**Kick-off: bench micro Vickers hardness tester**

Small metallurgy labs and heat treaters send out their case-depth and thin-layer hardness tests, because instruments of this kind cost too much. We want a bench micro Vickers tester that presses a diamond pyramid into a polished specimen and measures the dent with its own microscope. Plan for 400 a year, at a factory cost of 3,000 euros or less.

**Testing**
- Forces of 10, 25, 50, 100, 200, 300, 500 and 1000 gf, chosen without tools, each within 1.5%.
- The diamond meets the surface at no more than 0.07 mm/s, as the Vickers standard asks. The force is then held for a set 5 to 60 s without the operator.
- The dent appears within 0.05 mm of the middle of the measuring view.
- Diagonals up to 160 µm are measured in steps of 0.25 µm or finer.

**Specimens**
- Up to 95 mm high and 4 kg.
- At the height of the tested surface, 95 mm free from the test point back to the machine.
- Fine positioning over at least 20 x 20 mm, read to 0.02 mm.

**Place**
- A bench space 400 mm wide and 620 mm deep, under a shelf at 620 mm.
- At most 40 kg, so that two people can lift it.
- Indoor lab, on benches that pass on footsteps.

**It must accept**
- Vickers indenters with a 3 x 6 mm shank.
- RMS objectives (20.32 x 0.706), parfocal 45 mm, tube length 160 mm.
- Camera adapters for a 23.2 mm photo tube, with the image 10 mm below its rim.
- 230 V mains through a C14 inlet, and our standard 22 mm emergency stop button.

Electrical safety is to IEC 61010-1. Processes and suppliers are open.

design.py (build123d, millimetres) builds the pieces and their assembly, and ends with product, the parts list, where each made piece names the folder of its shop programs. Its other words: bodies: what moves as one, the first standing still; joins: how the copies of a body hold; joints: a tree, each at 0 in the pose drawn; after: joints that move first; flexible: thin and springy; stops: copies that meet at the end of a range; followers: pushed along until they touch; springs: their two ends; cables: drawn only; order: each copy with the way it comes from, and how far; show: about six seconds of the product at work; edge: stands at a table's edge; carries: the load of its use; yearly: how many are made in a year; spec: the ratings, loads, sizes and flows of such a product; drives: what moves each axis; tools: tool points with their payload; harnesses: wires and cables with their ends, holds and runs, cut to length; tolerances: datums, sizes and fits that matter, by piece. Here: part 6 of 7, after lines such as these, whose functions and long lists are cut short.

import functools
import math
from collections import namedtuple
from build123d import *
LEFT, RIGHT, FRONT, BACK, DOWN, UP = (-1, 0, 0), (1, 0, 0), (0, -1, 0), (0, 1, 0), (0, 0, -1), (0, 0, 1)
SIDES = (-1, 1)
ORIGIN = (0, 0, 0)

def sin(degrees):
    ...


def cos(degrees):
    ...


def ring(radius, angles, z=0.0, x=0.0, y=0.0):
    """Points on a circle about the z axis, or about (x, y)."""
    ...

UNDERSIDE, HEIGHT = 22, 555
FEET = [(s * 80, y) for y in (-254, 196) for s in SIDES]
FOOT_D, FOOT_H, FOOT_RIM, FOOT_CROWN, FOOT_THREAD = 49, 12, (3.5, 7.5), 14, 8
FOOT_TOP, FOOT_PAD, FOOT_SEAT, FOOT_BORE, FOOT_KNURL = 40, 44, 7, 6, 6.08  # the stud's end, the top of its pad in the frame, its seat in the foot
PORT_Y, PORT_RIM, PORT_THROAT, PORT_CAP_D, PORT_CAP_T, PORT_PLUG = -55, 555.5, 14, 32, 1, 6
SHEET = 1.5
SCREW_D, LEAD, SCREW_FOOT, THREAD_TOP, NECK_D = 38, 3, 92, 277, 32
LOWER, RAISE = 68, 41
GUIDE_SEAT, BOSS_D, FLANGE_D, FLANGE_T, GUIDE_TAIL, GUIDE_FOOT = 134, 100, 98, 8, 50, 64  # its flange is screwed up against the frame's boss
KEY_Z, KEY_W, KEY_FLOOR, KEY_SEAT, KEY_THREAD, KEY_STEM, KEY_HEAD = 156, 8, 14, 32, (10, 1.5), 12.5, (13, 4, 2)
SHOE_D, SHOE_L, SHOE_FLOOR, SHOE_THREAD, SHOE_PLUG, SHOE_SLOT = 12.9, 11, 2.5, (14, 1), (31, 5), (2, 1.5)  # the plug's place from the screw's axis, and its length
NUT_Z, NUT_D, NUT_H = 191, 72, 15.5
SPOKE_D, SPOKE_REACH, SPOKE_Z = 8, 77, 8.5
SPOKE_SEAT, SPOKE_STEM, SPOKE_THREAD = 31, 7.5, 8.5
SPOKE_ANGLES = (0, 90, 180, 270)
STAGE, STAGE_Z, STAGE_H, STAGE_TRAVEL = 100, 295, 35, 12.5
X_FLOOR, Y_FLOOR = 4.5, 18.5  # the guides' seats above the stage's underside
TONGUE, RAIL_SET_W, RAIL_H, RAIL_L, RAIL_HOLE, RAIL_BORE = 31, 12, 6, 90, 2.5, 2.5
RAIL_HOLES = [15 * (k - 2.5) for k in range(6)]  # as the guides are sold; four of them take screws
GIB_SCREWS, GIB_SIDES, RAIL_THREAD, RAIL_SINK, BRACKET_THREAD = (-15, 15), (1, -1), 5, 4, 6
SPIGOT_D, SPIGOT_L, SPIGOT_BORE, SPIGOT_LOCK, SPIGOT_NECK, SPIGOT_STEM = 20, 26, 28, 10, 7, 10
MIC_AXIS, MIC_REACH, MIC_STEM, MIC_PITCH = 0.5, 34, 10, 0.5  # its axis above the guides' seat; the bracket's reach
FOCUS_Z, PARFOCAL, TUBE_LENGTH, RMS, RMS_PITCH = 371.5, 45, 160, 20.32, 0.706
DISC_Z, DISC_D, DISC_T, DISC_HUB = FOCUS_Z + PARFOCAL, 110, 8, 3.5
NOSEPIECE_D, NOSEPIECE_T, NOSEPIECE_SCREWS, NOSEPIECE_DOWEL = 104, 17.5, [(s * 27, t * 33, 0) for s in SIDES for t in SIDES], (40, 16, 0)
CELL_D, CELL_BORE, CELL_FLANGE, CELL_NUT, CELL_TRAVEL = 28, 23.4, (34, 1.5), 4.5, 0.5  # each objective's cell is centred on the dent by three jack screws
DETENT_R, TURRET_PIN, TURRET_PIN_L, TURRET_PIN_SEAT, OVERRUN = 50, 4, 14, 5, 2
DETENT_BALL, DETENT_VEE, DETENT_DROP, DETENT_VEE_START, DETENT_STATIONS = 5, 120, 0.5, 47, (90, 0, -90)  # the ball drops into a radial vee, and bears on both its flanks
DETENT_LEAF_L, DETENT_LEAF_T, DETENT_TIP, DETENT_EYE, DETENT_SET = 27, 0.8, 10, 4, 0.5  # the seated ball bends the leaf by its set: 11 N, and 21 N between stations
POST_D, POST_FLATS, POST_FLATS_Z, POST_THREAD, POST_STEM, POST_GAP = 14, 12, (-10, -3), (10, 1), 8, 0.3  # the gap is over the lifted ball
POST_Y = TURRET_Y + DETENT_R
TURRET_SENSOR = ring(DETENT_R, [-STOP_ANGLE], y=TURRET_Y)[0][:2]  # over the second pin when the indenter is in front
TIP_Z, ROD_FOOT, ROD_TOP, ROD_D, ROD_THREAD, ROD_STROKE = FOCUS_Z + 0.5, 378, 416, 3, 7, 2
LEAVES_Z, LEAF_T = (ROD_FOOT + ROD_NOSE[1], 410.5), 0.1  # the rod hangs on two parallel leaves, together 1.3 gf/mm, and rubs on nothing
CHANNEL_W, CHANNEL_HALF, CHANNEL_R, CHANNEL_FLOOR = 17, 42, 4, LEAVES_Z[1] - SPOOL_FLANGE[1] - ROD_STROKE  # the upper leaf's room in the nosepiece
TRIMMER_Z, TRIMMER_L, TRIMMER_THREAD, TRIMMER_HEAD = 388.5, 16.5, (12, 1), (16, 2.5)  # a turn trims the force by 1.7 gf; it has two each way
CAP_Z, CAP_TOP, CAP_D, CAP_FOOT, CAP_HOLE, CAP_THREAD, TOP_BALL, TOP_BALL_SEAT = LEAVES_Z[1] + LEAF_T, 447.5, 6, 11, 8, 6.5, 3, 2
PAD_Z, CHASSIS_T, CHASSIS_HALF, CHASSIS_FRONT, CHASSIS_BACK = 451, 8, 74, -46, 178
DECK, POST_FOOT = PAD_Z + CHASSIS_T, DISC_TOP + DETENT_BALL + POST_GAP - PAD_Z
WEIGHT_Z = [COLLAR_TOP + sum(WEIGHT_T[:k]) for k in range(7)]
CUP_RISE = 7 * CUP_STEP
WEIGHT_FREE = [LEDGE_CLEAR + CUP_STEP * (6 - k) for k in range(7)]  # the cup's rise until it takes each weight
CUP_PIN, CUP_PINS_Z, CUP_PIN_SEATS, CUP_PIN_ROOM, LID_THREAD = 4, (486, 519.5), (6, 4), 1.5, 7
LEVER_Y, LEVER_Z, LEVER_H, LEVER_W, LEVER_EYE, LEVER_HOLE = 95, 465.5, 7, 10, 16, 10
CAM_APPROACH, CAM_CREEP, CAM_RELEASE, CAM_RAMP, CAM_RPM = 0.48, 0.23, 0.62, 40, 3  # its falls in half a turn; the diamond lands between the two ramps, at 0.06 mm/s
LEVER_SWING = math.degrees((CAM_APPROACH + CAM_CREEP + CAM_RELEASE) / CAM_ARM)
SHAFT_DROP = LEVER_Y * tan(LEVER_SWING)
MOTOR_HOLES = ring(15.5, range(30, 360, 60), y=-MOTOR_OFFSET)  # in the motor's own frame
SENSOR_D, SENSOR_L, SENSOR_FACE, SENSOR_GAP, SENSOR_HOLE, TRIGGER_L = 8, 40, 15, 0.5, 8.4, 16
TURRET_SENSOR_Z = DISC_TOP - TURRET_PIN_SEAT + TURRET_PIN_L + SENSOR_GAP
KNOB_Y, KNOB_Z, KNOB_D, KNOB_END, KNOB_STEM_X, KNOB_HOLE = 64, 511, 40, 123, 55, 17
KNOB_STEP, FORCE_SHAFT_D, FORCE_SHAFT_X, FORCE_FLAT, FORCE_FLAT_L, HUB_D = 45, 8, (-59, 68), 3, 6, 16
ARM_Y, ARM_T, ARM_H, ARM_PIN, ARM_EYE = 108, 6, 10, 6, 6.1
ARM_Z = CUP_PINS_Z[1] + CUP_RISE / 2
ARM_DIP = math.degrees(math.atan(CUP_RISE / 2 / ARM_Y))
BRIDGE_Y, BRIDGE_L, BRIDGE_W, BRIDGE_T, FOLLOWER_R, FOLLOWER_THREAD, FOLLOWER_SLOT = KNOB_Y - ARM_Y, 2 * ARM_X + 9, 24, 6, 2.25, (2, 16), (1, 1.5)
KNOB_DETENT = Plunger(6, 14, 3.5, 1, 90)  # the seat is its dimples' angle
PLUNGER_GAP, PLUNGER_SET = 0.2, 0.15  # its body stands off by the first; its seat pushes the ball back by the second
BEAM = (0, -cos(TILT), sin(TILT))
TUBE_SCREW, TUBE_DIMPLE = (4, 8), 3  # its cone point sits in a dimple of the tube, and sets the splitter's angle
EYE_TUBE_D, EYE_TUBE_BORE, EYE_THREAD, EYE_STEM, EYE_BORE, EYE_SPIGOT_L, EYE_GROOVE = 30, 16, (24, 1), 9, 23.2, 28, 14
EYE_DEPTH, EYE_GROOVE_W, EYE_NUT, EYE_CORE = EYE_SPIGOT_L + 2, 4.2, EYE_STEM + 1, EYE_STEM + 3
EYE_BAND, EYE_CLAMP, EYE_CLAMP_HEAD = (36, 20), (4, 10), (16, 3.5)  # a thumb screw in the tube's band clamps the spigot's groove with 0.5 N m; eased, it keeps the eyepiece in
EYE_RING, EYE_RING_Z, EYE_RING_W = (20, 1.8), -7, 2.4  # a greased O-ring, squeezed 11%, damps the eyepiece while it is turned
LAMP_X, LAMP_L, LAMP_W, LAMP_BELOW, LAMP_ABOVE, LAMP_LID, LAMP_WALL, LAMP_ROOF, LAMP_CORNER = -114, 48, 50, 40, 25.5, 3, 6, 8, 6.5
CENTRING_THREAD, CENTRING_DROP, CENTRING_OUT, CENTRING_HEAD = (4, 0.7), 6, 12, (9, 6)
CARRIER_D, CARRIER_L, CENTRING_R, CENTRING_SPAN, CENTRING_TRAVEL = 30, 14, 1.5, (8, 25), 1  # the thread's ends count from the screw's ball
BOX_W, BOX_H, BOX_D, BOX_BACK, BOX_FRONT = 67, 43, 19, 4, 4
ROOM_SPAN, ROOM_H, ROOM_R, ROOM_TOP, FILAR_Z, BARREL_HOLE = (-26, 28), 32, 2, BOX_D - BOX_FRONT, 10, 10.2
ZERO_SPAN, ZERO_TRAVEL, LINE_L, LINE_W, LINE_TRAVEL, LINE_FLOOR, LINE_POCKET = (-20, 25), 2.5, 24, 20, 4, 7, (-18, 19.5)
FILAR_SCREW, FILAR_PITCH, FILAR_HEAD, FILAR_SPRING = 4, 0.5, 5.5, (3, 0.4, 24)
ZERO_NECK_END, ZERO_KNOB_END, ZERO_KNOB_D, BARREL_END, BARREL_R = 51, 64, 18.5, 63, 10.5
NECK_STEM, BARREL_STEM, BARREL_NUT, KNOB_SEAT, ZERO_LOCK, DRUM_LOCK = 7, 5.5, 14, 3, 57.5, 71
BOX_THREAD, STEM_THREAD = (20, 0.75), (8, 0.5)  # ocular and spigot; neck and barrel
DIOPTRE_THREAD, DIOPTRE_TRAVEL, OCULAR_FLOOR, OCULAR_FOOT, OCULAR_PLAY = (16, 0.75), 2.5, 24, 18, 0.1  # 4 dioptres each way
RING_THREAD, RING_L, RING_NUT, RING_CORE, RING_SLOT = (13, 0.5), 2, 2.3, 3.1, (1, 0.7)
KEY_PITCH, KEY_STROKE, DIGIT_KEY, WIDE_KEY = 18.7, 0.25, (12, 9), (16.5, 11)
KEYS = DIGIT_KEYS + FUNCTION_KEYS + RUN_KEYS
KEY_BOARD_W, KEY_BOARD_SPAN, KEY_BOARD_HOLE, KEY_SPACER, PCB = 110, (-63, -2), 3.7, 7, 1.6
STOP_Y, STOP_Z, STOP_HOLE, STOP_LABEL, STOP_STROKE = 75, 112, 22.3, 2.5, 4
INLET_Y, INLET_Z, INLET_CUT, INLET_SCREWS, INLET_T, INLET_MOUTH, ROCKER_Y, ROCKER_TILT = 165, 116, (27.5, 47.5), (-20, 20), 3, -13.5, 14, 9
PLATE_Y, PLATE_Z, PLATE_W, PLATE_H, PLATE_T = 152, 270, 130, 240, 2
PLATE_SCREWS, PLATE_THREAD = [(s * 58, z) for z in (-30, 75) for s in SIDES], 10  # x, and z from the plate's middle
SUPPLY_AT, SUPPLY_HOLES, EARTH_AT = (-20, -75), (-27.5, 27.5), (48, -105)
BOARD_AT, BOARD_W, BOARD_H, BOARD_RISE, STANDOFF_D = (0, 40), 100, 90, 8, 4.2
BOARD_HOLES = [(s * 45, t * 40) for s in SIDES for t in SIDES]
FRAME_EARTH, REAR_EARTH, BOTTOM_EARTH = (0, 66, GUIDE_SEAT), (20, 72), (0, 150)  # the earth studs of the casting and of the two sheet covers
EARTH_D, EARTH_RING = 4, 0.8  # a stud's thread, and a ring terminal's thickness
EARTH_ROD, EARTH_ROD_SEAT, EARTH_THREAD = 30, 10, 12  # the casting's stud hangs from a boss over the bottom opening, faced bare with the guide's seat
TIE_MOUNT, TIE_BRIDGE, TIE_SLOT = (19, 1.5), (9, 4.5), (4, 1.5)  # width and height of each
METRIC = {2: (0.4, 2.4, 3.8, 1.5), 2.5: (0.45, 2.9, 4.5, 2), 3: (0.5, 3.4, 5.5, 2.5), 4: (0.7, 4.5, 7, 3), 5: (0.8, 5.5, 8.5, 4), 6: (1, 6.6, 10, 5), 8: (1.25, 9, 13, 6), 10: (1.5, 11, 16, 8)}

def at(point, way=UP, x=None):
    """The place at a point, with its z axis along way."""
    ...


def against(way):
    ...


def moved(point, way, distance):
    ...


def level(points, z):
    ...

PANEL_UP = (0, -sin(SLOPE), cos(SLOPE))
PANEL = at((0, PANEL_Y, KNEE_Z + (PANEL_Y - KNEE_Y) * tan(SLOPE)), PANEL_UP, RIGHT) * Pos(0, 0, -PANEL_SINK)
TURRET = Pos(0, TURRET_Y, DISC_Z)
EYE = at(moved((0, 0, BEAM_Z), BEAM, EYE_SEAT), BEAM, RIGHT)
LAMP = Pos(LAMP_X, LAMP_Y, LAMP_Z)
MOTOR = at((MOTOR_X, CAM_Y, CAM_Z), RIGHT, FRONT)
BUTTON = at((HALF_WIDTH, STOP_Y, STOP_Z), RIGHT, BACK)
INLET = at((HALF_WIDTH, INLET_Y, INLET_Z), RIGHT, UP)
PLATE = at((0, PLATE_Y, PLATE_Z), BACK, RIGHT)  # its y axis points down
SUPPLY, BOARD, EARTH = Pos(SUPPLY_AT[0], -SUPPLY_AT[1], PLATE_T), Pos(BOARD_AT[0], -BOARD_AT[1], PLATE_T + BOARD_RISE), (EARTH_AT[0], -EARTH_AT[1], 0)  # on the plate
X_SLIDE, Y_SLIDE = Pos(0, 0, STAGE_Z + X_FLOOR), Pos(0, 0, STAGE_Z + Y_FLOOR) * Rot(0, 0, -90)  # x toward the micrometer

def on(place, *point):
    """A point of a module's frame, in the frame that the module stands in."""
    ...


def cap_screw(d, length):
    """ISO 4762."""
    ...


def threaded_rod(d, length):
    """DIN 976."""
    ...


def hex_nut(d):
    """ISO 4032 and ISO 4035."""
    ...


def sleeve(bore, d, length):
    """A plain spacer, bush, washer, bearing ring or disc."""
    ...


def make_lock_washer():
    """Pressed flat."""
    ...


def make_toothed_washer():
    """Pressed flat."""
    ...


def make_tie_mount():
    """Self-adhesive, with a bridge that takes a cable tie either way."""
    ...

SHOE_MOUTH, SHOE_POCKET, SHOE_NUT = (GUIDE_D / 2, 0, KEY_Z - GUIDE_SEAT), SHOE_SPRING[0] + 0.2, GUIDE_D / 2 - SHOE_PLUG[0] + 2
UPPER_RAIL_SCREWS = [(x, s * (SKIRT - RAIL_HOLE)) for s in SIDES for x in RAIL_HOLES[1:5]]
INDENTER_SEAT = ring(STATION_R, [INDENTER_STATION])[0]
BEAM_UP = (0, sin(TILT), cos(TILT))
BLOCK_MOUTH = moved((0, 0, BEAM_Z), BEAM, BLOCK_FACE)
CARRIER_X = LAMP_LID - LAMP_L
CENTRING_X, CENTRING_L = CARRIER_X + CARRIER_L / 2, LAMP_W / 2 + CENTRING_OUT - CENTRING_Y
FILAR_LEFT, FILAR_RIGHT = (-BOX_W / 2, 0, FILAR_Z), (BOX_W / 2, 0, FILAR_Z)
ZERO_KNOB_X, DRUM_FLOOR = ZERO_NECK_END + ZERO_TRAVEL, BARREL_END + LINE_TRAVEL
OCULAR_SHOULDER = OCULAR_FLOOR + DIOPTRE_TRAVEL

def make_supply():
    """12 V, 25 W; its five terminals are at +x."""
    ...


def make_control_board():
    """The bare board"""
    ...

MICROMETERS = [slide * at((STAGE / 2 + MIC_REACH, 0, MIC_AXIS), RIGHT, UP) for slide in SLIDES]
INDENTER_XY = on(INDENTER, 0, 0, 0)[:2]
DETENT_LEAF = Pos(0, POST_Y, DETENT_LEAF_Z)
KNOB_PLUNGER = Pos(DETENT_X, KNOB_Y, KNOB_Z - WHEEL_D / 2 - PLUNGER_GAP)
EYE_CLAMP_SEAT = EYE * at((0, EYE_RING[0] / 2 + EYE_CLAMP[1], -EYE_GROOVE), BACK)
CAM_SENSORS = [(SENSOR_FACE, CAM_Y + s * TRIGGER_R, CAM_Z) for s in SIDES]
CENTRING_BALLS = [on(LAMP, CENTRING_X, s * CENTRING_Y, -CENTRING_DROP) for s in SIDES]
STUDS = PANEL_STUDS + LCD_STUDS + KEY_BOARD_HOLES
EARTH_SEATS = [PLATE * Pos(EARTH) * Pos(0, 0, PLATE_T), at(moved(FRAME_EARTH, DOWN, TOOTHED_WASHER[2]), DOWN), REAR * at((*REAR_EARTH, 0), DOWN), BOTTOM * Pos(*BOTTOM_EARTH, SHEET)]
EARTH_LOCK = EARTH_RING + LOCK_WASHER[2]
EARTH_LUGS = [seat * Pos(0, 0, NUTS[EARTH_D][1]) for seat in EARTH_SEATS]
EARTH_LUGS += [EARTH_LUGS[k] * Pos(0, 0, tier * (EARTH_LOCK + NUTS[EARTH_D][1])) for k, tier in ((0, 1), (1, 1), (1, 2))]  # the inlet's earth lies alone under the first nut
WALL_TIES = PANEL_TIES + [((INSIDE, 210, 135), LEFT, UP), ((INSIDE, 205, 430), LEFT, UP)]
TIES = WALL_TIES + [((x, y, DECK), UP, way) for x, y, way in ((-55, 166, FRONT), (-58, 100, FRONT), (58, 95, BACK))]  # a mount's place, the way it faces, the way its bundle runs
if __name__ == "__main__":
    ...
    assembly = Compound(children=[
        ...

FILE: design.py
        *[PLATE * Pos(x, -z, PLATE_T) * cap_screw(4, 10) for x, z in PLATE_SCREWS],  # Plate screw
        PLATE * SUPPLY * make_supply(),  # Supply-1
        *[PLATE * SUPPLY * at((x, 0, -PLATE_T), DOWN) * sleeve(3.2, 7, 0.5) for x in SUPPLY_HOLES],  # Supply washer
        *[PLATE * SUPPLY * at((x, 0, -PLATE_T - 0.5), DOWN) * cap_screw(3, 4) for x in SUPPLY_HOLES],  # Supply screw
        *[PLATE * BOARD * at((x, y, -BOARD_RISE - PLATE_T)) * sleeve(3, STANDOFF_D, BOARD_RISE + PLATE_T) for x, y in BOARD_HOLES],  # Standoff
        PLATE * BOARD * make_control_board(),  # Control board-1
        *[PLATE * BOARD * Pos(x, y, PCB) * cap_screw(3, 8) for x, y in BOARD_HOLES],  # Board screw
        PLATE * Pos(EARTH) * sleeve(0, EARTH_D, 18),  # Earth stud-1
        *[seat * Pos(0, 0, -SHEET) * sleeve(0, EARTH_D, 10) for seat in EARTH_SEATS[2:]],  # Cover earth stud
        at(moved(FRAME_EARTH, DOWN, EARTH_ROD - EARTH_ROD_SEAT), DOWN) * threaded_rod(EARTH_D, EARTH_ROD),  # Frame earth stud-1
        at(FRAME_EARTH, DOWN) * make_toothed_washer(),  # Earth toothed washer-1
        *[seat * hex_nut(EARTH_D) for seat in EARTH_SEATS],  # Earth nut
        *[lug * Pos(0, 0, EARTH_RING) * make_lock_washer() for lug in EARTH_LUGS],  # Earth lock washer
        *[lug * Pos(0, 0, EARTH_LOCK) * hex_nut(EARTH_D) for lug in EARTH_LUGS],  # Earth lock nut
        *[at(*tie) * make_tie_mount() for tie in TIES],  # Tie mount
    ])


def copies(name, first, last=None):
    """The names of copies 1 to first, or first to last."""
    return [f"{name}-{n}" for n in (range(first, last + 1) if last else range(1, first + 1))]


def made(name, material, finish, *threads, folder=None):
    return {name: {"folder": folder or name.lower().replace(" ", "_"), "material": material, "finish": finish, **({"threads": list(threads)} if threads else {})}}


def unit(bought, material, finish, grams, *threads):
    return {"bought": bought, "material": material, "finish": finish, "grams": grams, **({"threads": list(threads)} if threads else {})}


def male(d, pitch, start, length, way=UP):
    return {"male": True, "d": d, "pitch": pitch, "from": list(start), "to": list(moved(start, way, length))}


def female(*sizes):
    return {**male(*sizes), "male": False}


def joint(name, kind, parent, point, axis, limits=None, **more):
    return {"name": name, "type": kind, "on": parent, "moves": name, "at": list(point), "axis": list(axis), **({"range": list(limits)} if limits else {}), **more}


def put(names, way=UP, travel=30, **more):
    return {"put": [names] if isinstance(names, str) else names, "from": list(way), "travel": travel, **more}


def each(names, ways, travel=30):
    return [put(name, way, travel) for name, way in zip(names, ways)]


def group(name, *steps):
    return {"group": name, "steps": list(steps)}


def rail_screws(name, k):
    """The copies of a screw that belong to the first or second slide."""
    return copies(name, k * len(UPPER_RAIL_SCREWS) + 1, (k + 1) * len(UPPER_RAIL_SCREWS))


def slide_steps(k, out, end, plate, screws):
    """A stage slide is built upside down, onto its upper plate. Its gib rail is preloaded, and only then locked through the lower plate."""
    upper = rail_screws("Upper rail screw", k)
    gib = [name for name, (_, y) in zip(upper, UPPER_RAIL_SCREWS) if GIB_SIDES[k] * y > 0]
    return [put(copies("Slide pin", 2 * k + 1, 2 * k + 2), DOWN), *[put([f"Lower rail-{n}", f"Upper rail-{n}"], DOWN) for n in (2 * k + 1, 2 * k + 2)],
            put([name for name in upper if name not in gib], DOWN), put(plate, DOWN), put(rail_screws(screws, 0), DOWN),
            put(copies("Gib screw", 2 * k + 1, 2 * k + 2), out), put(gib, DOWN), put(f"Stage spring-{k + 1}", end, 75), put(f"Lane plug-{k + 1}", end)]


def micrometer_steps(k, out):
    return [put(f"Micrometer bracket-{k + 1}", out), put(copies("Bracket screw", 2 * k + 1, 2 * k + 2), out),
            put([f"Micrometer sleeve-{k + 1}", f"Micrometer thimble-{k + 1}"], out, 50), put(f"Micrometer lock screw-{k + 1}", DOWN)]


def tabs(copy, place, names, points, z):
    pins = {name: list(on(place, x, y, z)) for name, (x, y) in zip(names, points)}
    return {"on": copy, "by": "spade 4.8", "at": [sum(v) / len(v) for v in zip(*pins.values())], "out": list(LEFT), "pins": pins}


def terminals(names, first):
    pins = {name: list(on(PLATE * SUPPLY, 32, 7.62 * k - 18.7, 15)) for k, name in enumerate(names, first)}
    return {"on": "Supply-1", "by": "fork", "at": [sum(v) / len(v) for v in zip(*pins.values())], "out": list(RIGHT), "row": list(BACK), "pins": pins}


def socket_of(ref, after=None):
    return {"board": "Control board-1", "ref": ref, "keyed": f"label {ref}", **({"after": after} if after else {})}


def breakout(point, way):
    return {"at": list(point), "along": list(way)}


def tied(n, bundle, after=None):
    point, up, way = TIES[n - 1]
    return {"tie": f"Tie mount-{n}", **breakout(moved(point, up, TIE_BRIDGE[1] + bundle / 2), way), **({"after": after} if after else {})}


def earth_ring(k, out, row):
    nuts = copies("Earth nut", len(EARTH_SEATS)) + [f"Earth lock nut-{n}" for n in (1, 2, 6)]
    return {"on": nuts[k], "by": "ring M4", "at": list(EARTH_LUGS[k].position), "out": list(out), "row": list(row)}


def earth_locks(frame, plate=None):
    """Washer and nut over a ring on the frame's stud, and over one on the plate's."""
    names = ("Earth lock washer", "Earth lock nut")
    return [put(f"{name}-{frame}", DOWN, 130) for name in names] + [put(f"{name}-{plate}", BACK, 130) for name in names if plate]


def earthed(cover, n, inward):
    """A sheet cover with its earth stud."""
    return group(cover.lower(), {"put": [f"{cover}-1"]}, put(f"Cover earth stud-{n}", against(inward)), *[put(f"{name}-{n + 2}", inward) for name in ("Earth nut", "Earth lock washer", "Earth lock nut")])


def from_below(names, *moves):
    """Fitted through the bottom opening."""
    return {"put": names, "path": [*map(list, moves), [0, 0, -130]]}


def bus(start, end):
    return [[net, f"{start}.{pin}", f"{end}.{pin}", f"AWG26 {colour}", 0.1] for pin, (net, colour) in enumerate((("+5V", "red"), ("GND", "black"), ("SDA", "yellow"), ("SCL", "green")), 1)]


ALUMINIUM, STEEL, ALLOY, MILD, FREE_CUTTING, STAINLESS, BRASS_BAR = "aluminium 6061-T6", "steel C45", "alloy steel 42CrMo4", "mild steel S235", "free-cutting steel 11SMnPb30", "stainless steel 304", "brass C360"
BRONZE = "phosphor bronze"
WHITE, BLACK, BLACKENED = "#f2f2f0 paint", "black anodised", "blackened steel"
WEIGHTS = [f"Weight for {force} gf" for force in (25, 50, 100, 200, 300, 500, 1000)]
ROLLER_GUIDE, MICROMETER = "crossed-roller guide 12 x 6 x 90, 2 mm rollers", "micrometer head 0 to 25 mm, 0.01, stem 10"
PLUNGER_M6 = "ball plunger M6 x 14, slot, steel, 7 to 14 N"
THRUST_BEARING, GEAR_MOTOR = "thrust ball bearing 51109, 45 x 65 x 14", f"gear motor 37 mm, 12 V, {CAM_RPM} rpm, 1 N m"
DISPLAY, KEY_SWITCH = "blue backlit LCD, 20 x 4 characters, 98 x 60, I2C on a JST XH socket, 5 V", "tactile switch 6 x 6 x 9.5, surface mount, 1.6 N"
STOP_BUTTON, MAINS_INLET = "emergency stop button 22 mm, low 31 mm head, twist release, 2 NC, 250 V 3 A", "IEC appliance inlet with switch and fuse, C14, 10 A, screwed"
LAMP_CONNECTOR, FLANGED_BEARING = "round panel socket M12x1, 2 pins, 125 V, 5 A", "flanged ball bearing F684ZZ, 4 x 9 x 4, flange 10.3 x 1, radial play MC5"
KEY_BODIES = [f"key {n}" for n in range(1, len(KEYS))] + ["start key"]
KEY_BUTTONS = copies("Key switch button", len(KEYS))
ARMS_UP, TO_PANEL = (0, -sin(ARM_DIP), cos(ARM_DIP)), against(PANEL_UP)
LAMP_LOOP = [[-182, -30, 388], [-192, -44, 345], [-188, -37, 295], [-172, -3, 247], [-150, 44, 247], [-133, 70, 300], [-122, 95, 355]]
SENSOR_LEADS = [("turret", "J5", (*TURRET_SENSOR, TURRET_SENSOR_Z + SENSOR_L), UP), *[(name, ref, moved(p, RIGHT, SENSOR_L), RIGHT) for name, ref, p in zip(("home", "load"), ("J6", "J7"), CAM_SENSORS)]]
CENTRING_TURN = 360 * CENTRING_TRAVEL / CENTRING_THREAD[1]
DETENT_SWING = math.degrees((DETENT_DROP + POST_GAP) / DETENT_LEAF_L)
CLAMP_PITCH, CLAMP_EASED = METRIC[EYE_CLAMP[0]][0], 180
CLAMP_OUT = 360 * ((EYE_BAND[0] - EYE_RING[0]) / 2 / CLAMP_PITCH + 1)
FILAR_AXIS = on(EYE, 0, 0, FILAR_Z)
OCULAR_IN, OCULAR_OUT = (360 * travel / DIOPTRE_THREAD[1] for travel in (-DIOPTRE_TRAVEL, OCULAR_FLOOR - OCULAR_FOOT + 0.75))

product = {
    "name": "Micro Vickers hardness tester",
    "yearly": 400,
    "pieces": {
        **made("Frame", "aluminium A356", WHITE, *[female(FOOT_THREAD, 1.25, p, FOOT_PAD - UNDERSIDE) for p in level(FEET, UNDERSIDE)]),
        **made("Top cover", ALUMINIUM, WHITE),
        **made("Port cap", ALUMINIUM, BLACK),
        **made("Rear cover", "steel DC01", WHITE),
        **made("Bottom cover", "steel DC01", WHITE),
        **made("Foot pad", ALUMINIUM, "#1c4f96 paint"),
        **made("Foot stud", STAINLESS, "stainless steel", male(FOOT_THREAD, 1.25, (0, 0, 3), FOOT_TOP - FOOT_H - 3)),
        "Cover screw": {"bought": "ISO7380 M5x12", "finish": "chrome"}, "Flush cover screw": {"bought": "ISO10642 M5x12", "finish": "chrome"},
        "Rear screw": {"bought": "ISO7380 M4x8"}, "Bottom screw": {"bought": "ISO7380 M4x8"}, "Sole": {"bought": "FOOT 30x3"}, "Foot nut": {"bought": "ISO4035 M8"},

        **made("Guide", "cast iron", BLACKENED, female(*KEY_THREAD, (0, KEY_SEAT, KEY_Z - GUIDE_SEAT), KEY_SEAT - SCREW_D / 2, FRONT), female(*SHOE_THREAD, SHOE_MOUTH, SHOE_NUT, LEFT)),
        **made("Guide shoe", BRONZE, "bronze"),
        **made("Shoe spring", "spring steel", "spring steel"),
        **made("Shoe plug", FREE_CUTTING, BLACKENED, male(*SHOE_THREAD, ORIGIN, SHOE_PLUG[1])),
        **made("Nut keeper", BRONZE, "bronze"),
        **made("Key screw", ALLOY, BLACKENED, male(*KEY_THREAD, ORIGIN, KEY_STEM, DOWN)),
        **made("Trim ring", ALUMINIUM, BLACK),
        **made("Elevating nut", "cast iron", BLACKENED, *[female(6, 1, ring(SPOKE_SEAT, [a], SPOKE_Z)[0], SPOKE_THREAD, ring(-1, [a])[0]) for a in SPOKE_ANGLES]),
        **made("Spoke", STAINLESS, "stainless steel", male(6, 1, ORIGIN, SPOKE_STEM, DOWN)),
        **made("Elevating screw", ALLOY, "bright steel"),
        "Thrust seat washer": unit(THRUST_BEARING, "bearing steel 100Cr6", "ground steel", 51.8),
        "Thrust balls": unit(THRUST_BEARING, "bearing steel 100Cr6", "bright steel", 35),
        "Thrust shaft washer": unit(THRUST_BEARING, "bearing steel 100Cr6", "ground steel", 53.2),
        "Oiler": unit("press-in ball oiler 6 x 6, brass", "brass", "brass", 0.9),
        "Wiper": unit("felt ring 37 x 45 x 4", "felt", "grey felt", 0.7), "Nut keeper screw": {"bought": "ISO10642 M3x10", "finish": BLACKENED},
        "Guide screw": {"bought": "ISO4762 M5x20"}, "Stage lock screw": {"bought": "ISO4026 M5x10"},

        **made("Stage spigot", STEEL, BLACKENED, male(10, 1.5, ORIGIN, SPIGOT_STEM)),
        **made("Stage base", STEEL, BLACKENED, female(10, 1.5, ORIGIN, X_FLOOR + RAIL_H - 0.5)),
        **made("Stage saddle", STEEL, BLACKENED),
        **made("Stage table", STEEL, BLACKENED),
        **made("Micrometer bracket", STEEL, BLACKENED),
        **made("Stage spring", "spring steel", "spring steel"),

        "Lower rail": unit(ROLLER_GUIDE, "bearing steel 100Cr6", "ground steel", 24, *[female(3, 0.5, (x, RAIL_HOLE - RAIL_SET_W / 2, 0), RAIL_H - 0.3) for x in RAIL_HOLES]),
        "Upper rail": unit(ROLLER_GUIDE, "bearing steel 100Cr6", "ground steel", 22),
        "Micrometer sleeve": unit(MICROMETER, "steel", "satin chrome", 42, female(6.5, MIC_PITCH, (0, 0, 20), 18)),
        "Micrometer thimble": unit(MICROMETER, "steel", "satin chrome", 68, male(6.5, MIC_PITCH, (0, 0, 7), 44)),
        "Base rail screw": {"bought": "ISO10642 M3x10"}, "Saddle rail screw": {"bought": "ISO4762 M3x8"}, "Upper rail screw": {"bought": "ISO4762 M2x8"},
        "Gib screw": {"bought": "ISO4026 M3x6"}, "Slide pin": {"bought": "ISO2338 4x10"}, "Lane plug": {"bought": "ISO4026 M5x8", "finish": BLACKENED},
        "Bracket screw": {"bought": "ISO4762 M3x12", "finish": BLACKENED}, "Micrometer lock screw": {"bought": "ISO4026 M4x5"},

        **made("Chassis", MILD, "zinc steel", female(*POST_THREAD, (0, POST_Y, 0), CHASSIS_T), female(SENSOR_D, 1, (*TURRET_SENSOR, 0), CHASSIS_T)),
        **made("Turret housing", ALUMINIUM, BLACK),
        **made("Turret disc", ALLOY, BLACKENED),
        **made("Turret spindle", STEEL, "bright steel"),
        **made("Bearing spacer", FREE_CUTTING, "bright steel"),
        **made("Spindle washer", FREE_CUTTING, "bright steel"),
        **made("Detent post", FREE_CUTTING, BLACKENED, male(*POST_THREAD, ORIGIN, POST_STEM)),
        **made("Detent block", ALUMINIUM, "aluminium"),
        "Detent leaf": {"folder": "detent_leaf", "material": "stainless spring steel 301", "finish": "stainless steel", "flexible": True},
        **made("Detent clamp", STAINLESS, "stainless steel"),
        **made("Mirror holder", ALUMINIUM, BLACK),
        **made("Shroud", ALUMINIUM, BLACK),
        **made("Nosepiece", ALUMINIUM, BLACK, female(*TRIMMER_THREAD, moved(INDENTER_SEAT, DOWN, NOSEPIECE_T), CHANNEL_FLOOR - DISC_Z + NOSEPIECE_T)),
        **made("Objective cell", FREE_CUTTING, BLACKENED, female(RMS, RMS_PITCH, ORIGIN, CELL_NUT)),
        "Leaf": {"folder": "leaf", "material": "stainless spring steel 301", "finish": "stainless steel", "flexible": True},
        **made("Leaf block", ALUMINIUM, "aluminium"),
        **made("Leaf clamp", STAINLESS, "stainless steel"),
        **made("Indenter spool", ALUMINIUM, "aluminium"),
        **made("Force trimmer", BRASS_BAR, "brass", male(*TRIMMER_THREAD, (0, 0, TRIMMER_HEAD[1]), TRIMMER_L - TRIMMER_HEAD[1])),
        **made("Indenter rod", STAINLESS, "stainless steel", male(ROD_D, 0.5, (0, 0, ROD_TOP - ROD_FOOT), ROD_THREAD, DOWN)),
        **made("Indenter cap", ALUMINIUM, "aluminium", female(ROD_D, 0.5, ORIGIN, CAP_THREAD)),
        **made("Indenter spring", "spring steel", "spring steel"),
        "Turret outer ring": {"bought": "BEARING 6901"}, "Turret inner ring": {"bought": "BEARING 6901"},
        "Wave washer": {**unit("wave spring washer for bearing 6901, 23.6 x 19 x 0.4, 70 N", "spring steel", "bright steel", 0.48), "flexible": True},
        "Detent ball": {"bought": "BALL 5"}, "Detent screw": {"bought": "ISO4762 M4x35"},
        "Sensor": unit("inductive sensor M8, flush, 1.5 mm, NPN 10 to 30 V, with lead", "brass", "nickel", 15, male(SENSOR_D, 1, ORIGIN, SENSOR_L - 3)),
        "Mirror": unit("front-surface mirror 12 x 13 x 2", "glass", "chrome", 0.8),
        "Objective 40x": unit("metallurgical objective 40x, 0.65, RMS", "brass", "chrome", 85, male(RMS, RMS_PITCH, ORIGIN, 4.5)),
        "Objective 10x": unit("metallurgical objective 10x, 0.25, RMS", "brass", "chrome", 65, male(RMS, RMS_PITCH, ORIGIN, 4.5)),
        "Parfocal ring": unit("shim ring 20.4 x 23 x 0.15, brass", "brass", "brass", 0.11),
        "Diamond": unit("Vickers diamond indenter, 136 degrees, shank 3 x 6", "steel", "bright steel", 1),
        "Ring dowel": unit("hollow dowel 8 x 6.4 x 10, ground steel", "steel", "ground steel", 1.4),
        "Chassis screw": {"bought": "ISO4762 M6x25"}, "Chassis washer": {"bought": "ISO7089 M6"}, "Chassis dowel": {"bought": "ISO2338 3x10"},
        "Housing screw": {"bought": "ISO4762 M3x12"}, "Spindle nut": {"bought": "ISO4035 M8x1"}, "Sensor nut": {"bought": "ISO4035 M8x1"},
        "Turret pin": {"bought": "ISO2338 4x14"}, "Holder screw": {"bought": "ISO4762 M2.5x16"}, "Shroud screw": {"bought": "ISO10642 M3x10", "finish": BLACKENED},
        "Disc dowel": {"bought": "ISO2338 4x10"}, "Nosepiece screw": {"bought": "ISO4762 M4x25"}, "Jack screw": {"bought": "ISO4026 M4x5"}, "Diamond screw": {"bought": "ISO4026 M2x2.5"},
        "Lower leaf screw": {"bought": "ISO4762 M2.5x20"}, "Upper leaf screw": {"bought": "ISO4762 M2.5x8"}, "Trimmer nut": {"bought": "ISO4035 M12x1"}, "Top ball": {"bought": "BALL 3"},

        **made("Weight shaft", "stainless steel 420", "ground steel"),
        **made("Weight collar", ALUMINIUM, "aluminium"),
        **{name: entry for weight in WEIGHTS for name, entry in made(weight, BRASS_BAR, "brass").items()},
        **made("Cup", ALUMINIUM, "aluminium"),
        **made("Cup lid", ALUMINIUM, "aluminium"),
        **made("Cup fork", MILD, "zinc steel"),
        **made("Lever", ALLOY, BLACKENED),
        **made("Tappet", ALLOY, "polished steel"),
        **made("Pivot block", ALUMINIUM, "aluminium"),
        **made("Motor bracket", ALUMINIUM, "aluminium"),
        **made("Loading cam", ALLOY, "polished steel"),
        **made("Sensor plate", MILD, "zinc steel"),
        "Shaft bush": unit("sintered bronze bush 4 x 8 x 8", "sintered bronze", "bronze", 1.99),
        "Lever outer ring": unit(FLANGED_BEARING, "steel", "bright steel", 0.8), "Lever inner ring": unit(FLANGED_BEARING, "steel", "bright steel", 0.3),
        "Motor": unit(GEAR_MOTOR, "steel", "zinc steel", 163, *[female(3, 0.5, p, 3, DOWN) for p in MOTOR_HOLES]),
        "Motor shaft": unit(GEAR_MOTOR, "steel", "steel", 7),
        "Lever pin": unit("hardened dowel pin 4 m6 x 30, steel, ISO 8734", "hardened steel, 60 HRC", "ground steel", 2.96),
        "Cross pin": {**unit("slotted spring pin ISO 8752 2 x 16, heavy duty, 2.82 kN", "spring steel", "oiled spring steel", 0.236), "flexible": True},
        "Lower cup pin": {"bought": "ISO2338 4x12"}, "Upper cup pin": {"bought": "ISO2338 4x16"}, "Lid screw": {"bought": "ISO10642 M2.5x8"}, "Tappet screw": {"bought": "ISO4762 M3x10"},
        "Fork screw": {"bought": "ISO4762 M3x16"}, "Tappet washer": {"bought": "ISO7089 M3"}, "Pivot screw": {"bought": "ISO4762 M4x20"}, "Motor bracket screw": {"bought": "ISO4762 M4x12"},
        "Motor screw": {"bought": "ISO10642 M3x8"}, "Cam screw": {"bought": "ISO4026 M4x5"}, "Trigger pin": {"bought": "ISO2338 5x16"}, "Sensor plate screw": {"bought": "ISO4762 M4x10"},

        **made("Support block", ALUMINIUM, "aluminium"),
        **made("Force shaft", STAINLESS, "stainless steel"),
        **made("Spiral cam", ALLOY, BLACKENED),
        **made("Detent wheel", ALLOY, BLACKENED),
        **made("Force knob", ALUMINIUM, BLACK),
        **made("Lift arm", MILD, "zinc steel"),
        **made("Bridge", MILD, "zinc steel", female(6, 1, ORIGIN, BRIDGE_T)),
        **made("Follower", STEEL, "bright steel", male(6, 1, (0, 0, FOLLOWER_THREAD[0]), FOLLOWER_THREAD[1] - FOLLOWER_THREAD[0])),
        "Force bush": unit("sintered bronze bush 8 x 12 x 12", "sintered bronze", "bronze", 4.98),
        "Knob plunger": unit(PLUNGER_M6, "mild steel", BLACKENED, 2.36, male(KNOB_DETENT.d, 1, ORIGIN, KNOB_DETENT.length, DOWN)),
        "Knob plunger ball": unit(PLUNGER_M6, "hardened steel", "hardened steel", 0.175),
        "Angle sensor": unit("magnetic angle sensor module, 12 bit, 5 V, 23 x 23", "glass-filled epoxy board", "green", 2),
        "Angle spacer": unit("aluminium round spacer M3 x 15, plain, outside 6", "aluminium", "aluminium", 0.8),
        "Magnet": unit("disc magnet 6 x 3, N35, poled across its diameter", "NdFeB", "nickel", 0.64),
        "Block screw": {"bought": "ISO4762 M5x40"}, "Force shaft screw": {"bought": "ISO4026 M4x5"}, "Knob stop pin": {"bought": "ISO2338 3x12"},
        "Arm pin": {"bought": "ISO2338 6x16"}, "Bridge screw": {"bought": "ISO4762 M3x12"}, "Follower nut": {"bought": "ISO4035 M6"}, "Angle screw": {"bought": "ISO4762 M3x22"},

        **made("Optical block", ALUMINIUM, BLACK, female(*EYE_THREAD, moved(BLOCK_MOUTH, DOWN, DECK), EYE_NUT, against(BEAM))),
        **made("Lamp tube", ALUMINIUM, BLACK),
        **made("Camera tube", ALUMINIUM, BLACK),
        **made("Eyepiece tube", ALUMINIUM, BLACK, male(*EYE_THREAD, ORIGIN, EYE_STEM, DOWN)),
        **made("Lamp house", ALUMINIUM, BLACK, *[female(*CENTRING_THREAD, (CENTRING_X, s * LAMP_W / 2, -CENTRING_DROP), LAMP_WALL, (0, -s, 0)) for s in SIDES]),
        **made("Lamp lid", ALUMINIUM, BLACK),
        **made("LED carrier", ALUMINIUM, "aluminium"),
        **made("Centring screw", ALLOY, "chrome", male(*CENTRING_THREAD, (0, 0, CENTRING_SPAN[0]), CENTRING_SPAN[1] - CENTRING_SPAN[0])),
        **made("Carrier spring", "spring steel", "spring steel"),
        "Tube screw": unit("set screw ISO 4027 M4 x 8, cone point, 45H", "steel", BLACKENED, 0.5, male(TUBE_SCREW[0], 0.7, ORIGIN, TUBE_SCREW[1] - 1.5, DOWN)),
        "Clamp screw": unit("knurled thumb screw M4 x 10, low, head 16 x 3.5", "stainless steel 303", "stainless steel", 6.1, male(EYE_CLAMP[0], CLAMP_PITCH, ORIGIN, EYE_CLAMP[1], DOWN)),
        "Splitter": unit("plate beam splitter 50:50, elliptical 22 x 16 x 1", "glass", "clear", 0.7),
        "Condenser": unit("singlet lens 12 mm, plano-convex, f 15 mm, glass", "glass", "clear", 0.85),
        "Camera lens": unit("singlet lens 12 mm, plano-concave, f -100 mm, glass", "glass", "clear", 0.5),
        "LED": unit("white LED module 12 V 3 W with its driver, on a 20 mm board", "aluminium", "white, lit", 2),
        "Lamp grommet": unit("slanted rubber grommet, hole 13, cable 4.6, 3 mm panel", "rubber", "black rubber", 0.5),
        "Lamp socket": unit(LAMP_CONNECTOR, "zinc alloy", "nickel", 6, male(12, 1, ORIGIN, 9.5)),
        "Lamp socket nut": unit(LAMP_CONNECTOR, "brass", "nickel", 1, female(12, 1, ORIGIN, 2)),
        "Lamp plug": unit("angled cable plug M12x1, 2 contacts, 125 V, 5 A", "zinc alloy", "nickel", 12.3, female(12, 1, (0, 0, 5.2), 4.3)),
        "Optics screw": {"bought": "ISO4762 M4x12"}, "Lamp house screw": {"bought": "ISO4762 M4x35"},
        "Lamp lid screw": {"bought": "ISO10642 M2.5x8", "finish": BLACKENED}, "Centring nut": {"bought": "ISO4032 M4", "finish": "chrome"}, "Carrier screw": {"bought": "ISO4026 M6x6", "finish": BLACKENED},

        **made("Eyepiece body", ALUMINIUM, BLACK, female(*BOX_THREAD, (0, 0, ROOM_TOP), BOX_FRONT), female(*STEM_THREAD, FILAR_LEFT, BOX_W / 2 + ROOM_SPAN[0], RIGHT)),
        **made("Eyepiece cover", ALUMINIUM, BLACK, female(*BOX_THREAD, ORIGIN, BOX_BACK)),
        **made("Eyepiece spigot", BRASS_BAR, "chrome", male(*BOX_THREAD, ORIGIN, BOX_BACK - 0.3)),
        **made("Zero slide", BRASS_BAR, "brass", female(*STEM_THREAD, (LINE_POCKET[1], 0, FILAR_Z), ZERO_SPAN[1] - LINE_POCKET[1], RIGHT)),
        **made("Line slide", STAINLESS, "stainless steel"),
        **made("Filar spring", "spring steel", "spring steel"),
        **made("Zero neck", BRASS_BAR, "black paint", male(*STEM_THREAD, (0, 0, BOX_W / 2), NECK_STEM, DOWN), female(FILAR_SCREW, FILAR_PITCH, (0, 0, ZERO_NECK_END), ZERO_NECK_END - BOX_W / 2 + NECK_STEM, DOWN)),
        **made("Zero screw", ALLOY, BLACKENED, male(FILAR_SCREW, FILAR_PITCH, (0, 0, ZERO_KNOB_X), ZERO_NECK_END - BOX_W / 2 + NECK_STEM + 2 * ZERO_TRAVEL, DOWN)),
        **made("Zero knob", ALUMINIUM, BLACK),
        **made("Barrel", BRASS_BAR, "black paint", male(*STEM_THREAD, (0, 0, ZERO_SPAN[1]), BARREL_STEM, DOWN), female(FILAR_SCREW, FILAR_PITCH, (0, 0, BARREL_END), BARREL_NUT, DOWN)),
        **made("Scale sleeve", ALUMINIUM, BLACK),
        **made("Drum", ALUMINIUM, BLACK),
        **made("Drum screw", ALLOY, BLACKENED, male(FILAR_SCREW, FILAR_PITCH, (0, 0, DRUM_FLOOR), BARREL_NUT + 2 * LINE_TRAVEL, DOWN)),
        **made("Ocular collar", BRASS_BAR, "black paint", male(*BOX_THREAD, (0, 0, BOX_D), BOX_FRONT - 0.2, DOWN), female(*DIOPTRE_THREAD, (0, 0, ROOM_TOP + 0.2), OCULAR_FLOOR - ROOM_TOP - 0.2)),
        **made("Ocular", ALUMINIUM, BLACK, male(*DIOPTRE_THREAD, (0, 0, OCULAR_FOOT), OCULAR_SHOULDER - OCULAR_FOOT), female(*RING_THREAD, (0, 0, OCULAR_FOOT), RING_NUT)),
        **made("Lens spacer", ALUMINIUM, BLACK),
        **made("Lens ring", ALUMINIUM, BLACK, male(*RING_THREAD, ORIGIN, RING_L)),
        "Reticle": unit("line reticle 22 x 12 x 1, one line across its middle, corners cut", "glass", "clear", 0.65),
        "Ocular lens": unit("singlet lens 12 mm, plano-convex, f 40 mm, glass", "glass", "clear", 0.55),
        "Eyepiece screw": {"bought": "ISO10642 M2.5x8", "finish": BLACKENED}, "Drum lock screw": {"bought": "ISO4026 M3x12", "finish": BLACKENED},
        "Zero lock screw": {"bought": "ISO4026 M3x6", "finish": BLACKENED}, "Sleeve lock screw": {"bought": "ISO4026 M3x5", "finish": BLACKENED}, "Friction ring": {"bought": "ORING 20x1.8"},

        **made("Panel", "steel DC01", WHITE),
        **made("Key foil", "PC", "#3c3f44 plastic"),
        **made("Display pane", "PET", "clear"),
        **made("Key board", "FR4", "green"),
        "Panel stud": unit("weld stud M3 x 16, ISO 13918 PT, steel 4.8, copper plated", MILD, "copper plated steel", 0.79, male(3, 0.5, (0, 0, 2), 14)),
        "Display spacer": unit("round spacer 9 long, bore 4.6, outside 7, nylon", "PA6", "white plastic", 0.22),
        "Key board spacer": unit("round spacer 7 long, bore 4.6, outside 7, nylon", "PA6", "white plastic", 0.17),
        "Display board": unit(DISPLAY, "glass-filled epoxy board", "green", 18.8),
        "Display screen": unit(DISPLAY, "glass and acrylic light guide", "#7f9cf0, lit", 33.6),
        "Display bezel": unit(DISPLAY, "mild steel", "black paint", 14.8),
        "Key switch": unit(KEY_SWITCH, "PA6", "black plastic", 0.25),
        "Key switch button": unit(KEY_SWITCH, "POM", "grey plastic", 0.092),
        "Panel washer": {"bought": "ISO7089 M3"}, "Panel nut": {"bought": "ISO4032 M3"},

        **made("Electrics plate", "galvanised steel DX51D", "zinc steel"),
        **made("Control board", "FR4", "green"),
        "Stop label": unit("yellow legend ring 40 for a 22 mm stop button", "PA6", "#e8b020 plastic", 2),
        "Stop body": unit(STOP_BUTTON, "PA6", "#e8b020 plastic", 12, male(22, 1.5, (0, 0, -2), 13, DOWN)),
        "Stop head": unit(STOP_BUTTON, "PA6", "#d01c24 plastic", 9),
        "Stop nut": unit(STOP_BUTTON, "PA6", "grey plastic", 3, female(22, 1.5, ORIGIN, 6)),
        "Stop contacts": unit(STOP_BUTTON, "PA6", "grey plastic", 28),
        "Inlet": unit(MAINS_INLET, "PA6", "black plastic", 28),
        "Rocker": unit(MAINS_INLET, "PC", "#8c1420 plastic", 1.5),
        "Mains plug": unit("mains cord's connector C13, 10 A", "PVC", "black plastic", 25),
        "Supply": unit("enclosed power supply 12 V 25 W, 2.1 A, 78 x 51 x 28", "aluminium", "aluminium", 170, *[female(3, 0.5, (x, 0, 0), 2) for x in SUPPLY_HOLES]),
        "Tie mount": unit("self-adhesive cable tie mount 19 x 19, nylon", "PA6", "white plastic", 0.7),
        "Earth lock washer": unit("spring lock washer M4, DIN 127 B, 4.1 x 7.6 x 0.9", "zinc steel", "zinc steel", 0.186),
        "Earth toothed washer": unit("serrated lock washer M4, DIN 6798 A, 4.3 x 8 x 0.5", "zinc steel", "zinc steel", 0.13),
        "Inlet screw": {"bought": "ISO10642 M3x10"}, "Plate screw": {"bought": "ISO4762 M4x10"}, "Supply screw": {"bought": "ISO4762 M3x4"}, "Supply washer": {"bought": "ISO7089 M3"},
        "Standoff": {"bought": "STANDOFF M3x10"}, "Board screw": {"bought": "ISO4762 M3x8"}, "Earth stud": {"bought": "STUD M4x18"}, "Cover earth stud": {"bought": "STUD M4x10"},
        "Frame earth stud": {"bought": "ROD M4x30"}, "Earth nut": {"bought": "ISO4032 M4"}, "Earth lock nut": {"bought": "ISO4032 M4"},
    },
    # Feet, tappet, follower, plunger, scale sleeve, force trimmer, gib and jack screws and the rear centring screw are set once and locked, and have no joints
    "bodies": {
        "frame": ["Frame-1"],  # with the thrust bearing's cage, which turns at half the nut's speed
        "handwheel": ["Elevating nut-1", "Thrust seat washer-1", *copies("Spoke", 4), "Oiler-1"],
        "elevation": ["Elevating screw-1", "Stage lock screw-1", "Stage spigot-1", "Stage base-1", *copies("Lower rail", 2), *rail_screws("Base rail screw", 0), "Lane plug-1", "Stage spring-1"],
        "stage x": ["Stage saddle-1", *copies("Upper rail", 2), *rail_screws("Upper rail screw", 0), *copies("Gib screw", 2), *copies("Slide pin", 2), *copies("Lower rail", 3, 4), *rail_screws("Saddle rail screw", 0),
                    "Lane plug-2", "Stage spring-2", "Micrometer bracket-1", *copies("Bracket screw", 2), "Micrometer lock screw-1", "Micrometer sleeve-1"],
        "stage y": ["Stage table-1", *copies("Upper rail", 3, 4), *rail_screws("Upper rail screw", 1), *copies("Gib screw", 3, 4), *copies("Slide pin", 3, 4),
                    "Micrometer bracket-2", *copies("Bracket screw", 3, 4), "Micrometer lock screw-2", "Micrometer sleeve-2"],
        "x micrometer": ["Micrometer thimble-1"],
        "y micrometer": ["Micrometer thimble-2"],
        "turret": ["Turret disc-1", "Turret spindle-1", *copies("Turret inner ring", 2), "Bearing spacer-1", "Spindle washer-1", "Spindle nut-1", *copies("Turret pin", 2), *copies("Mirror holder", 2), *copies("Holder screw", 4),
                   *copies("Mirror", 2), "Objective 40x-1", "Objective 10x-1", "Parfocal ring-1", "Shroud-1", *copies("Shroud screw", 3), *copies("Disc dowel", 5), "Nosepiece-1", *copies("Nosepiece screw", 4),
                   *copies("Objective cell", 2), *copies("Jack screw", 6), *copies("Leaf", 2), "Leaf block-1", *copies("Leaf clamp", 2), *copies("Lower leaf screw", 2), *copies("Upper leaf screw", 2),
                   "Force trimmer-1", "Trimmer nut-1", "Indenter spring-1"],
        "turret detent": ["Detent ball-1"],
        "indenter": ["Indenter rod-1", "Indenter spool-1", "Indenter cap-1", "Top ball-1", "Diamond-1", "Diamond screw-1"],
        "loading cam": ["Loading cam-1", "Motor shaft-1", "Cam screw-1", "Trigger pin-1"],
        "lever": ["Lever-1", "Tappet-1", *copies("Tappet washer", 2), *copies("Tappet screw", 2), "Lever pin-1", *copies("Lever inner ring", 2)],
        "weight shaft": ["Weight shaft-1", "Weight collar-1", "Cross pin-1"],
        **{name.lower(): [f"{name}-1"] for name in WEIGHTS},
        "force knob": ["Force knob-1", "Force shaft-1", "Magnet-1", "Spiral cam-1", "Detent wheel-1", *copies("Force shaft screw", 3)],
        "knob detent": ["Knob plunger ball-1"],
        "lift arms": ["Bridge-1", *copies("Lift arm", 2), *copies("Bridge screw", 4), "Follower-1", "Follower nut-1"],
        "cup": ["Cup-1", *copies("Lower cup pin", 2), *copies("Upper cup pin", 2), "Cup lid-1", *copies("Lid screw", 2)],
        "eyepiece": ["Eyepiece body-1", "Eyepiece cover-1", *copies("Eyepiece screw", 4), "Eyepiece spigot-1", "Friction ring-1", "Zero neck-1", "Ocular collar-1", *copies("Filar spring", 2)],
        "eyepiece clamp": ["Clamp screw-1"],
        "ocular": ["Ocular-1", *copies("Ocular lens", 2), "Lens spacer-1", "Lens ring-1"],
        "zero knob": ["Zero knob-1", "Zero screw-1", "Zero lock screw-1"],
        "zero slide": ["Zero slide-1", "Reticle-1", "Barrel-1", "Scale sleeve-1", "Sleeve lock screw-1", *copies("Filar spring", 3, 4)],
        "drum": ["Drum-1", "Drum screw-1", "Drum lock screw-1"],
        "line slide": ["Line slide-1", "Reticle-2"],
        "centring screw": ["Centring screw-1"],
        "centring nut": ["Centring nut-1"],
        "lamp carrier": ["LED carrier-1", "LED-1"],
        **{name: [button] for name, button in zip(KEY_BODIES, KEY_BUTTONS)},
        "port cap": ["Port cap-1"],
        "stop button": ["Stop head-1"],
        "mains switch": ["Rocker-1"],
    },
    "joins": [
        *[[f"{name}-{n}", f"Foot pad-{n}", how] for name, how in (("Foot stud", "press"), ("Sole", "glue")) for n in range(1, 5)],
        ["Trim ring-1", "Guide-1", "glue"], ["Thrust shaft washer-1", "Guide-1", "rests"], ["Elevating nut-1", "Thrust seat washer-1", "rests"], ["Oiler-1", "Elevating nut-1", "press"],
        *[[pin, plate, "press"] for pins, plate in ((copies("Slide pin", 2), "Stage saddle-1"), (copies("Slide pin", 3, 4), "Stage table-1")) for pin in pins],
        ["Turret outer ring-1", "Turret housing-1", "press"], ["Turret disc-1", "Turret spindle-1", "press"],
        *[[name, "Turret disc-1", "press"] for name in copies("Turret pin", 2) + copies("Disc dowel", 5)],
        *[[f"Mirror-{n}", f"Mirror holder-{n}", "glue"] for n in (1, 2)],
        ["Top ball-1", "Indenter cap-1", "press"],
        *[[name, "Frame-1", "press"] for name in copies("Ring dowel", 2)], *[[name, "Chassis-1", "press"] for name in ["Shaft bush-1", *copies("Chassis dowel", 6)]],
        ["Cross pin-1", "Weight shaft-1", "press"], ["Cross pin-1", "Weight collar-1", "press"],
        *[[name, "Cup-1", "press"] for name in copies("Lower cup pin", 2) + copies("Upper cup pin", 2)],
        *[[name, "Lever pin-1", "press"] for name in ["Lever-1", *copies("Lever inner ring", 2)]],
        ["Trigger pin-1", "Loading cam-1", "press"], ["Magnet-1", "Force shaft-1", "glue"],
        *[[name, "Support block-1", "press"] for name in [*copies("Force bush", 2), "Knob stop pin-1", *copies("Arm pin", 2)]],
        ["Splitter-1", "Lamp tube-1", "glue"], ["Splitter-2", "Camera tube-1", "glue"], ["Condenser-1", "Lamp tube-1", "glue"], ["Camera lens-1", "Camera tube-1", "glue"],
        ["LED-1", "LED carrier-1", "glue"],  # heat-conducting epoxy
        ["Reticle-1", "Zero slide-1", "glue"], ["Reticle-2", "Line slide-1", "glue"],
        ["Key foil-1", "Panel-1", "glue"], ["Display pane-1", "Panel-1", "glue"], *[[name, "Panel-1", "weld"] for name in copies("Panel stud", len(STUDS))],
        *[[name, "Key board-1", "solder"] for name in copies("Key switch", len(KEYS))],
        *[[name, "Electrics plate-1", "press"] for name in copies("Standoff", 4)],  # self-clinching, as the earth studs are
        *[[name, sheet, "press"] for name, sheet in zip(["Earth stud-1", *copies("Cover earth stud", 2)], ("Electrics plate-1", "Rear cover-1", "Bottom cover-1"))],
        ["Mains plug-1", "Inlet-1", "press"],  # plugged in by hand and held by its contacts
        ["Lamp grommet-1", "Lamp lid-1", "press"],  # buttoned into its hole and held by its two lips
        *[[name, "Frame-1" if tie in WALL_TIES else "Chassis-1", "glue"] for name, tie in zip(copies("Tie mount", len(TIES)), TIES)],
    ],
    "joints": [
        joint("elevation", "slide", "frame", (0, 0, GUIDE_SEAT), UP, (-LOWER, RAISE)),
        joint("handwheel", "screw", "elevation", (0, 0, NUT_Z), UP, (-360 * RAISE / LEAD, 360 * LOWER / LEAD), pitch=LEAD),
        joint("stage x", "slide", "elevation", on(X_SLIDE, 0, 0, 0), RIGHT, (-STAGE_TRAVEL, STAGE_TRAVEL)),
        joint("stage y", "slide", "stage x", on(Y_SLIDE, 0, 0, 0), FRONT, (-STAGE_TRAVEL, STAGE_TRAVEL)),
        *[joint(f"{axis} micrometer", "screw", f"stage {axis}", on(place, 0, 0, 0), way, [s * 360 * STAGE_TRAVEL / MIC_PITCH for s in SIDES], pitch=MIC_PITCH) for axis, place, way in zip("xy", MICROMETERS, (RIGHT, FRONT))],
        joint("turret", "hinge", "frame", on(TURRET, 0, 0, 0), UP, (-OVERRUN, 180 + OVERRUN), holds_by=["Detent ball-1", "Turret disc-1"]),
        joint("turret detent", "hinge", "frame", on(DETENT_LEAF, 0, DETENT_LEAF_L, DETENT_LEAF_T / 2), LEFT, (0, DETENT_SWING), flexes="Detent leaf-1"),
        joint("indenter", "slide", "turret", (*INDENTER_XY, LEAVES_Z[1]), UP, (-ROD_STROKE, 0), flexes="Leaf-2"),
        joint("loading cam", "hinge", "frame", on(MOTOR, 0, 0, 0), RIGHT),
        joint("lever", "hinge", "frame", (0, LEVER_Y, LEVER_Z), RIGHT, (0, LEVER_SWING + 0.02)),
        joint("weight shaft", "slide", "frame", (0, 0, DECK), UP, (-SHAFT_DROP - 0.05, 0), lifts_off=True),
        *[joint(name.lower(), "slide", "weight shaft", (0, 0, z), UP, (0, CUP_RISE + SHAFT_DROP + 0.1 - free), lifts_off=True) for name, z, free in zip(WEIGHTS, WEIGHT_Z, WEIGHT_FREE)],
        joint("force knob", "hinge", "frame", (0, KNOB_Y, KNOB_Z), RIGHT, (0, 7 * KNOB_STEP), holds_by=["Knob plunger ball-1", "Detent wheel-1"]),
        joint("knob detent", "slide", "frame", on(KNOB_PLUNGER, 0, 0, 0), DOWN, (0, KNOB_DETENT.stroke - PLUNGER_SET)),
        joint("lift arms", "hinge", "frame", (0, ARM_Y, ARM_Z), LEFT, (0, 2 * ARM_DIP + 0.05)),
        joint("cup", "slide", "frame", (0, 0, CUP_PINS_Z[0]), UP, (0, CUP_RISE + 0.1), lifts_off=True),
        joint("eyepiece", "hinge", "frame", on(EYE, 0, 0, 0), BEAM, holds_by=["Clamp screw-1", "Eyepiece spigot-1"], after={"eyepiece clamp": CLAMP_EASED}),
        joint("eyepiece clamp", "screw", "frame", on(EYE_CLAMP_SEAT, 0, 0, 0), BEAM_UP, (0, CLAMP_OUT), pitch=CLAMP_PITCH, comes_out=True),
        joint("ocular", "screw", "eyepiece", on(EYE, 0, 0, OCULAR_FLOOR), BEAM, (OCULAR_IN, OCULAR_OUT), pitch=DIOPTRE_THREAD[1], comes_out=True),
        joint("zero knob", "screw", "eyepiece", FILAR_AXIS, RIGHT, [s * 360 * ZERO_TRAVEL / FILAR_PITCH for s in SIDES], pitch=FILAR_PITCH),
        joint("zero slide", "slide", "eyepiece", FILAR_AXIS, RIGHT, (-ZERO_TRAVEL, ZERO_TRAVEL)),
        joint("drum", "screw", "zero slide", FILAR_AXIS, RIGHT, [s * 360 * LINE_TRAVEL / FILAR_PITCH for s in SIDES], pitch=FILAR_PITCH),
        joint("line slide", "slide", "zero slide", FILAR_AXIS, RIGHT, (-LINE_TRAVEL, LINE_TRAVEL)),
        *[joint(name, "slide", "frame", on(PANEL, *key, 0), TO_PANEL, (0, KEY_STROKE)) for name, key in zip(KEY_BODIES, KEYS)],
        joint("centring screw", "screw", "frame", CENTRING_BALLS[0], BACK, [s * CENTRING_TURN for s in SIDES], pitch=CENTRING_THREAD[1], after={"centring nut": CENTRING_TURN}),
        joint("centring nut", "screw", "centring screw", CENTRING_BALLS[0], FRONT, (0, CENTRING_TURN), pitch=CENTRING_THREAD[1]),
        joint("lamp carrier", "slide", "frame", on(LAMP, CARRIER_X, 0, 0), (0, cos(45), sin(45)), (-CENTRING_TRAVEL, CENTRING_TRAVEL)),
        joint("port cap", "slide", "frame", (0, PORT_Y, PORT_RIM), UP, (0, 2 * PORT_PLUG), loose=True),
        joint("stop button", "slide", "frame", on(BUTTON, 0, 0, 0), LEFT, (0, STOP_STROKE), holds_by=["Stop head-1", "Stop body-1"]),  # the head is also twisted, to release it
        joint("mains switch", "hinge", "frame", on(INLET, 0, ROCKER_Y, INLET_T - 1), FRONT, (0, 2 * ROCKER_TILT), holds_by=["Rocker-1", "Inlet-1"]),
    ],
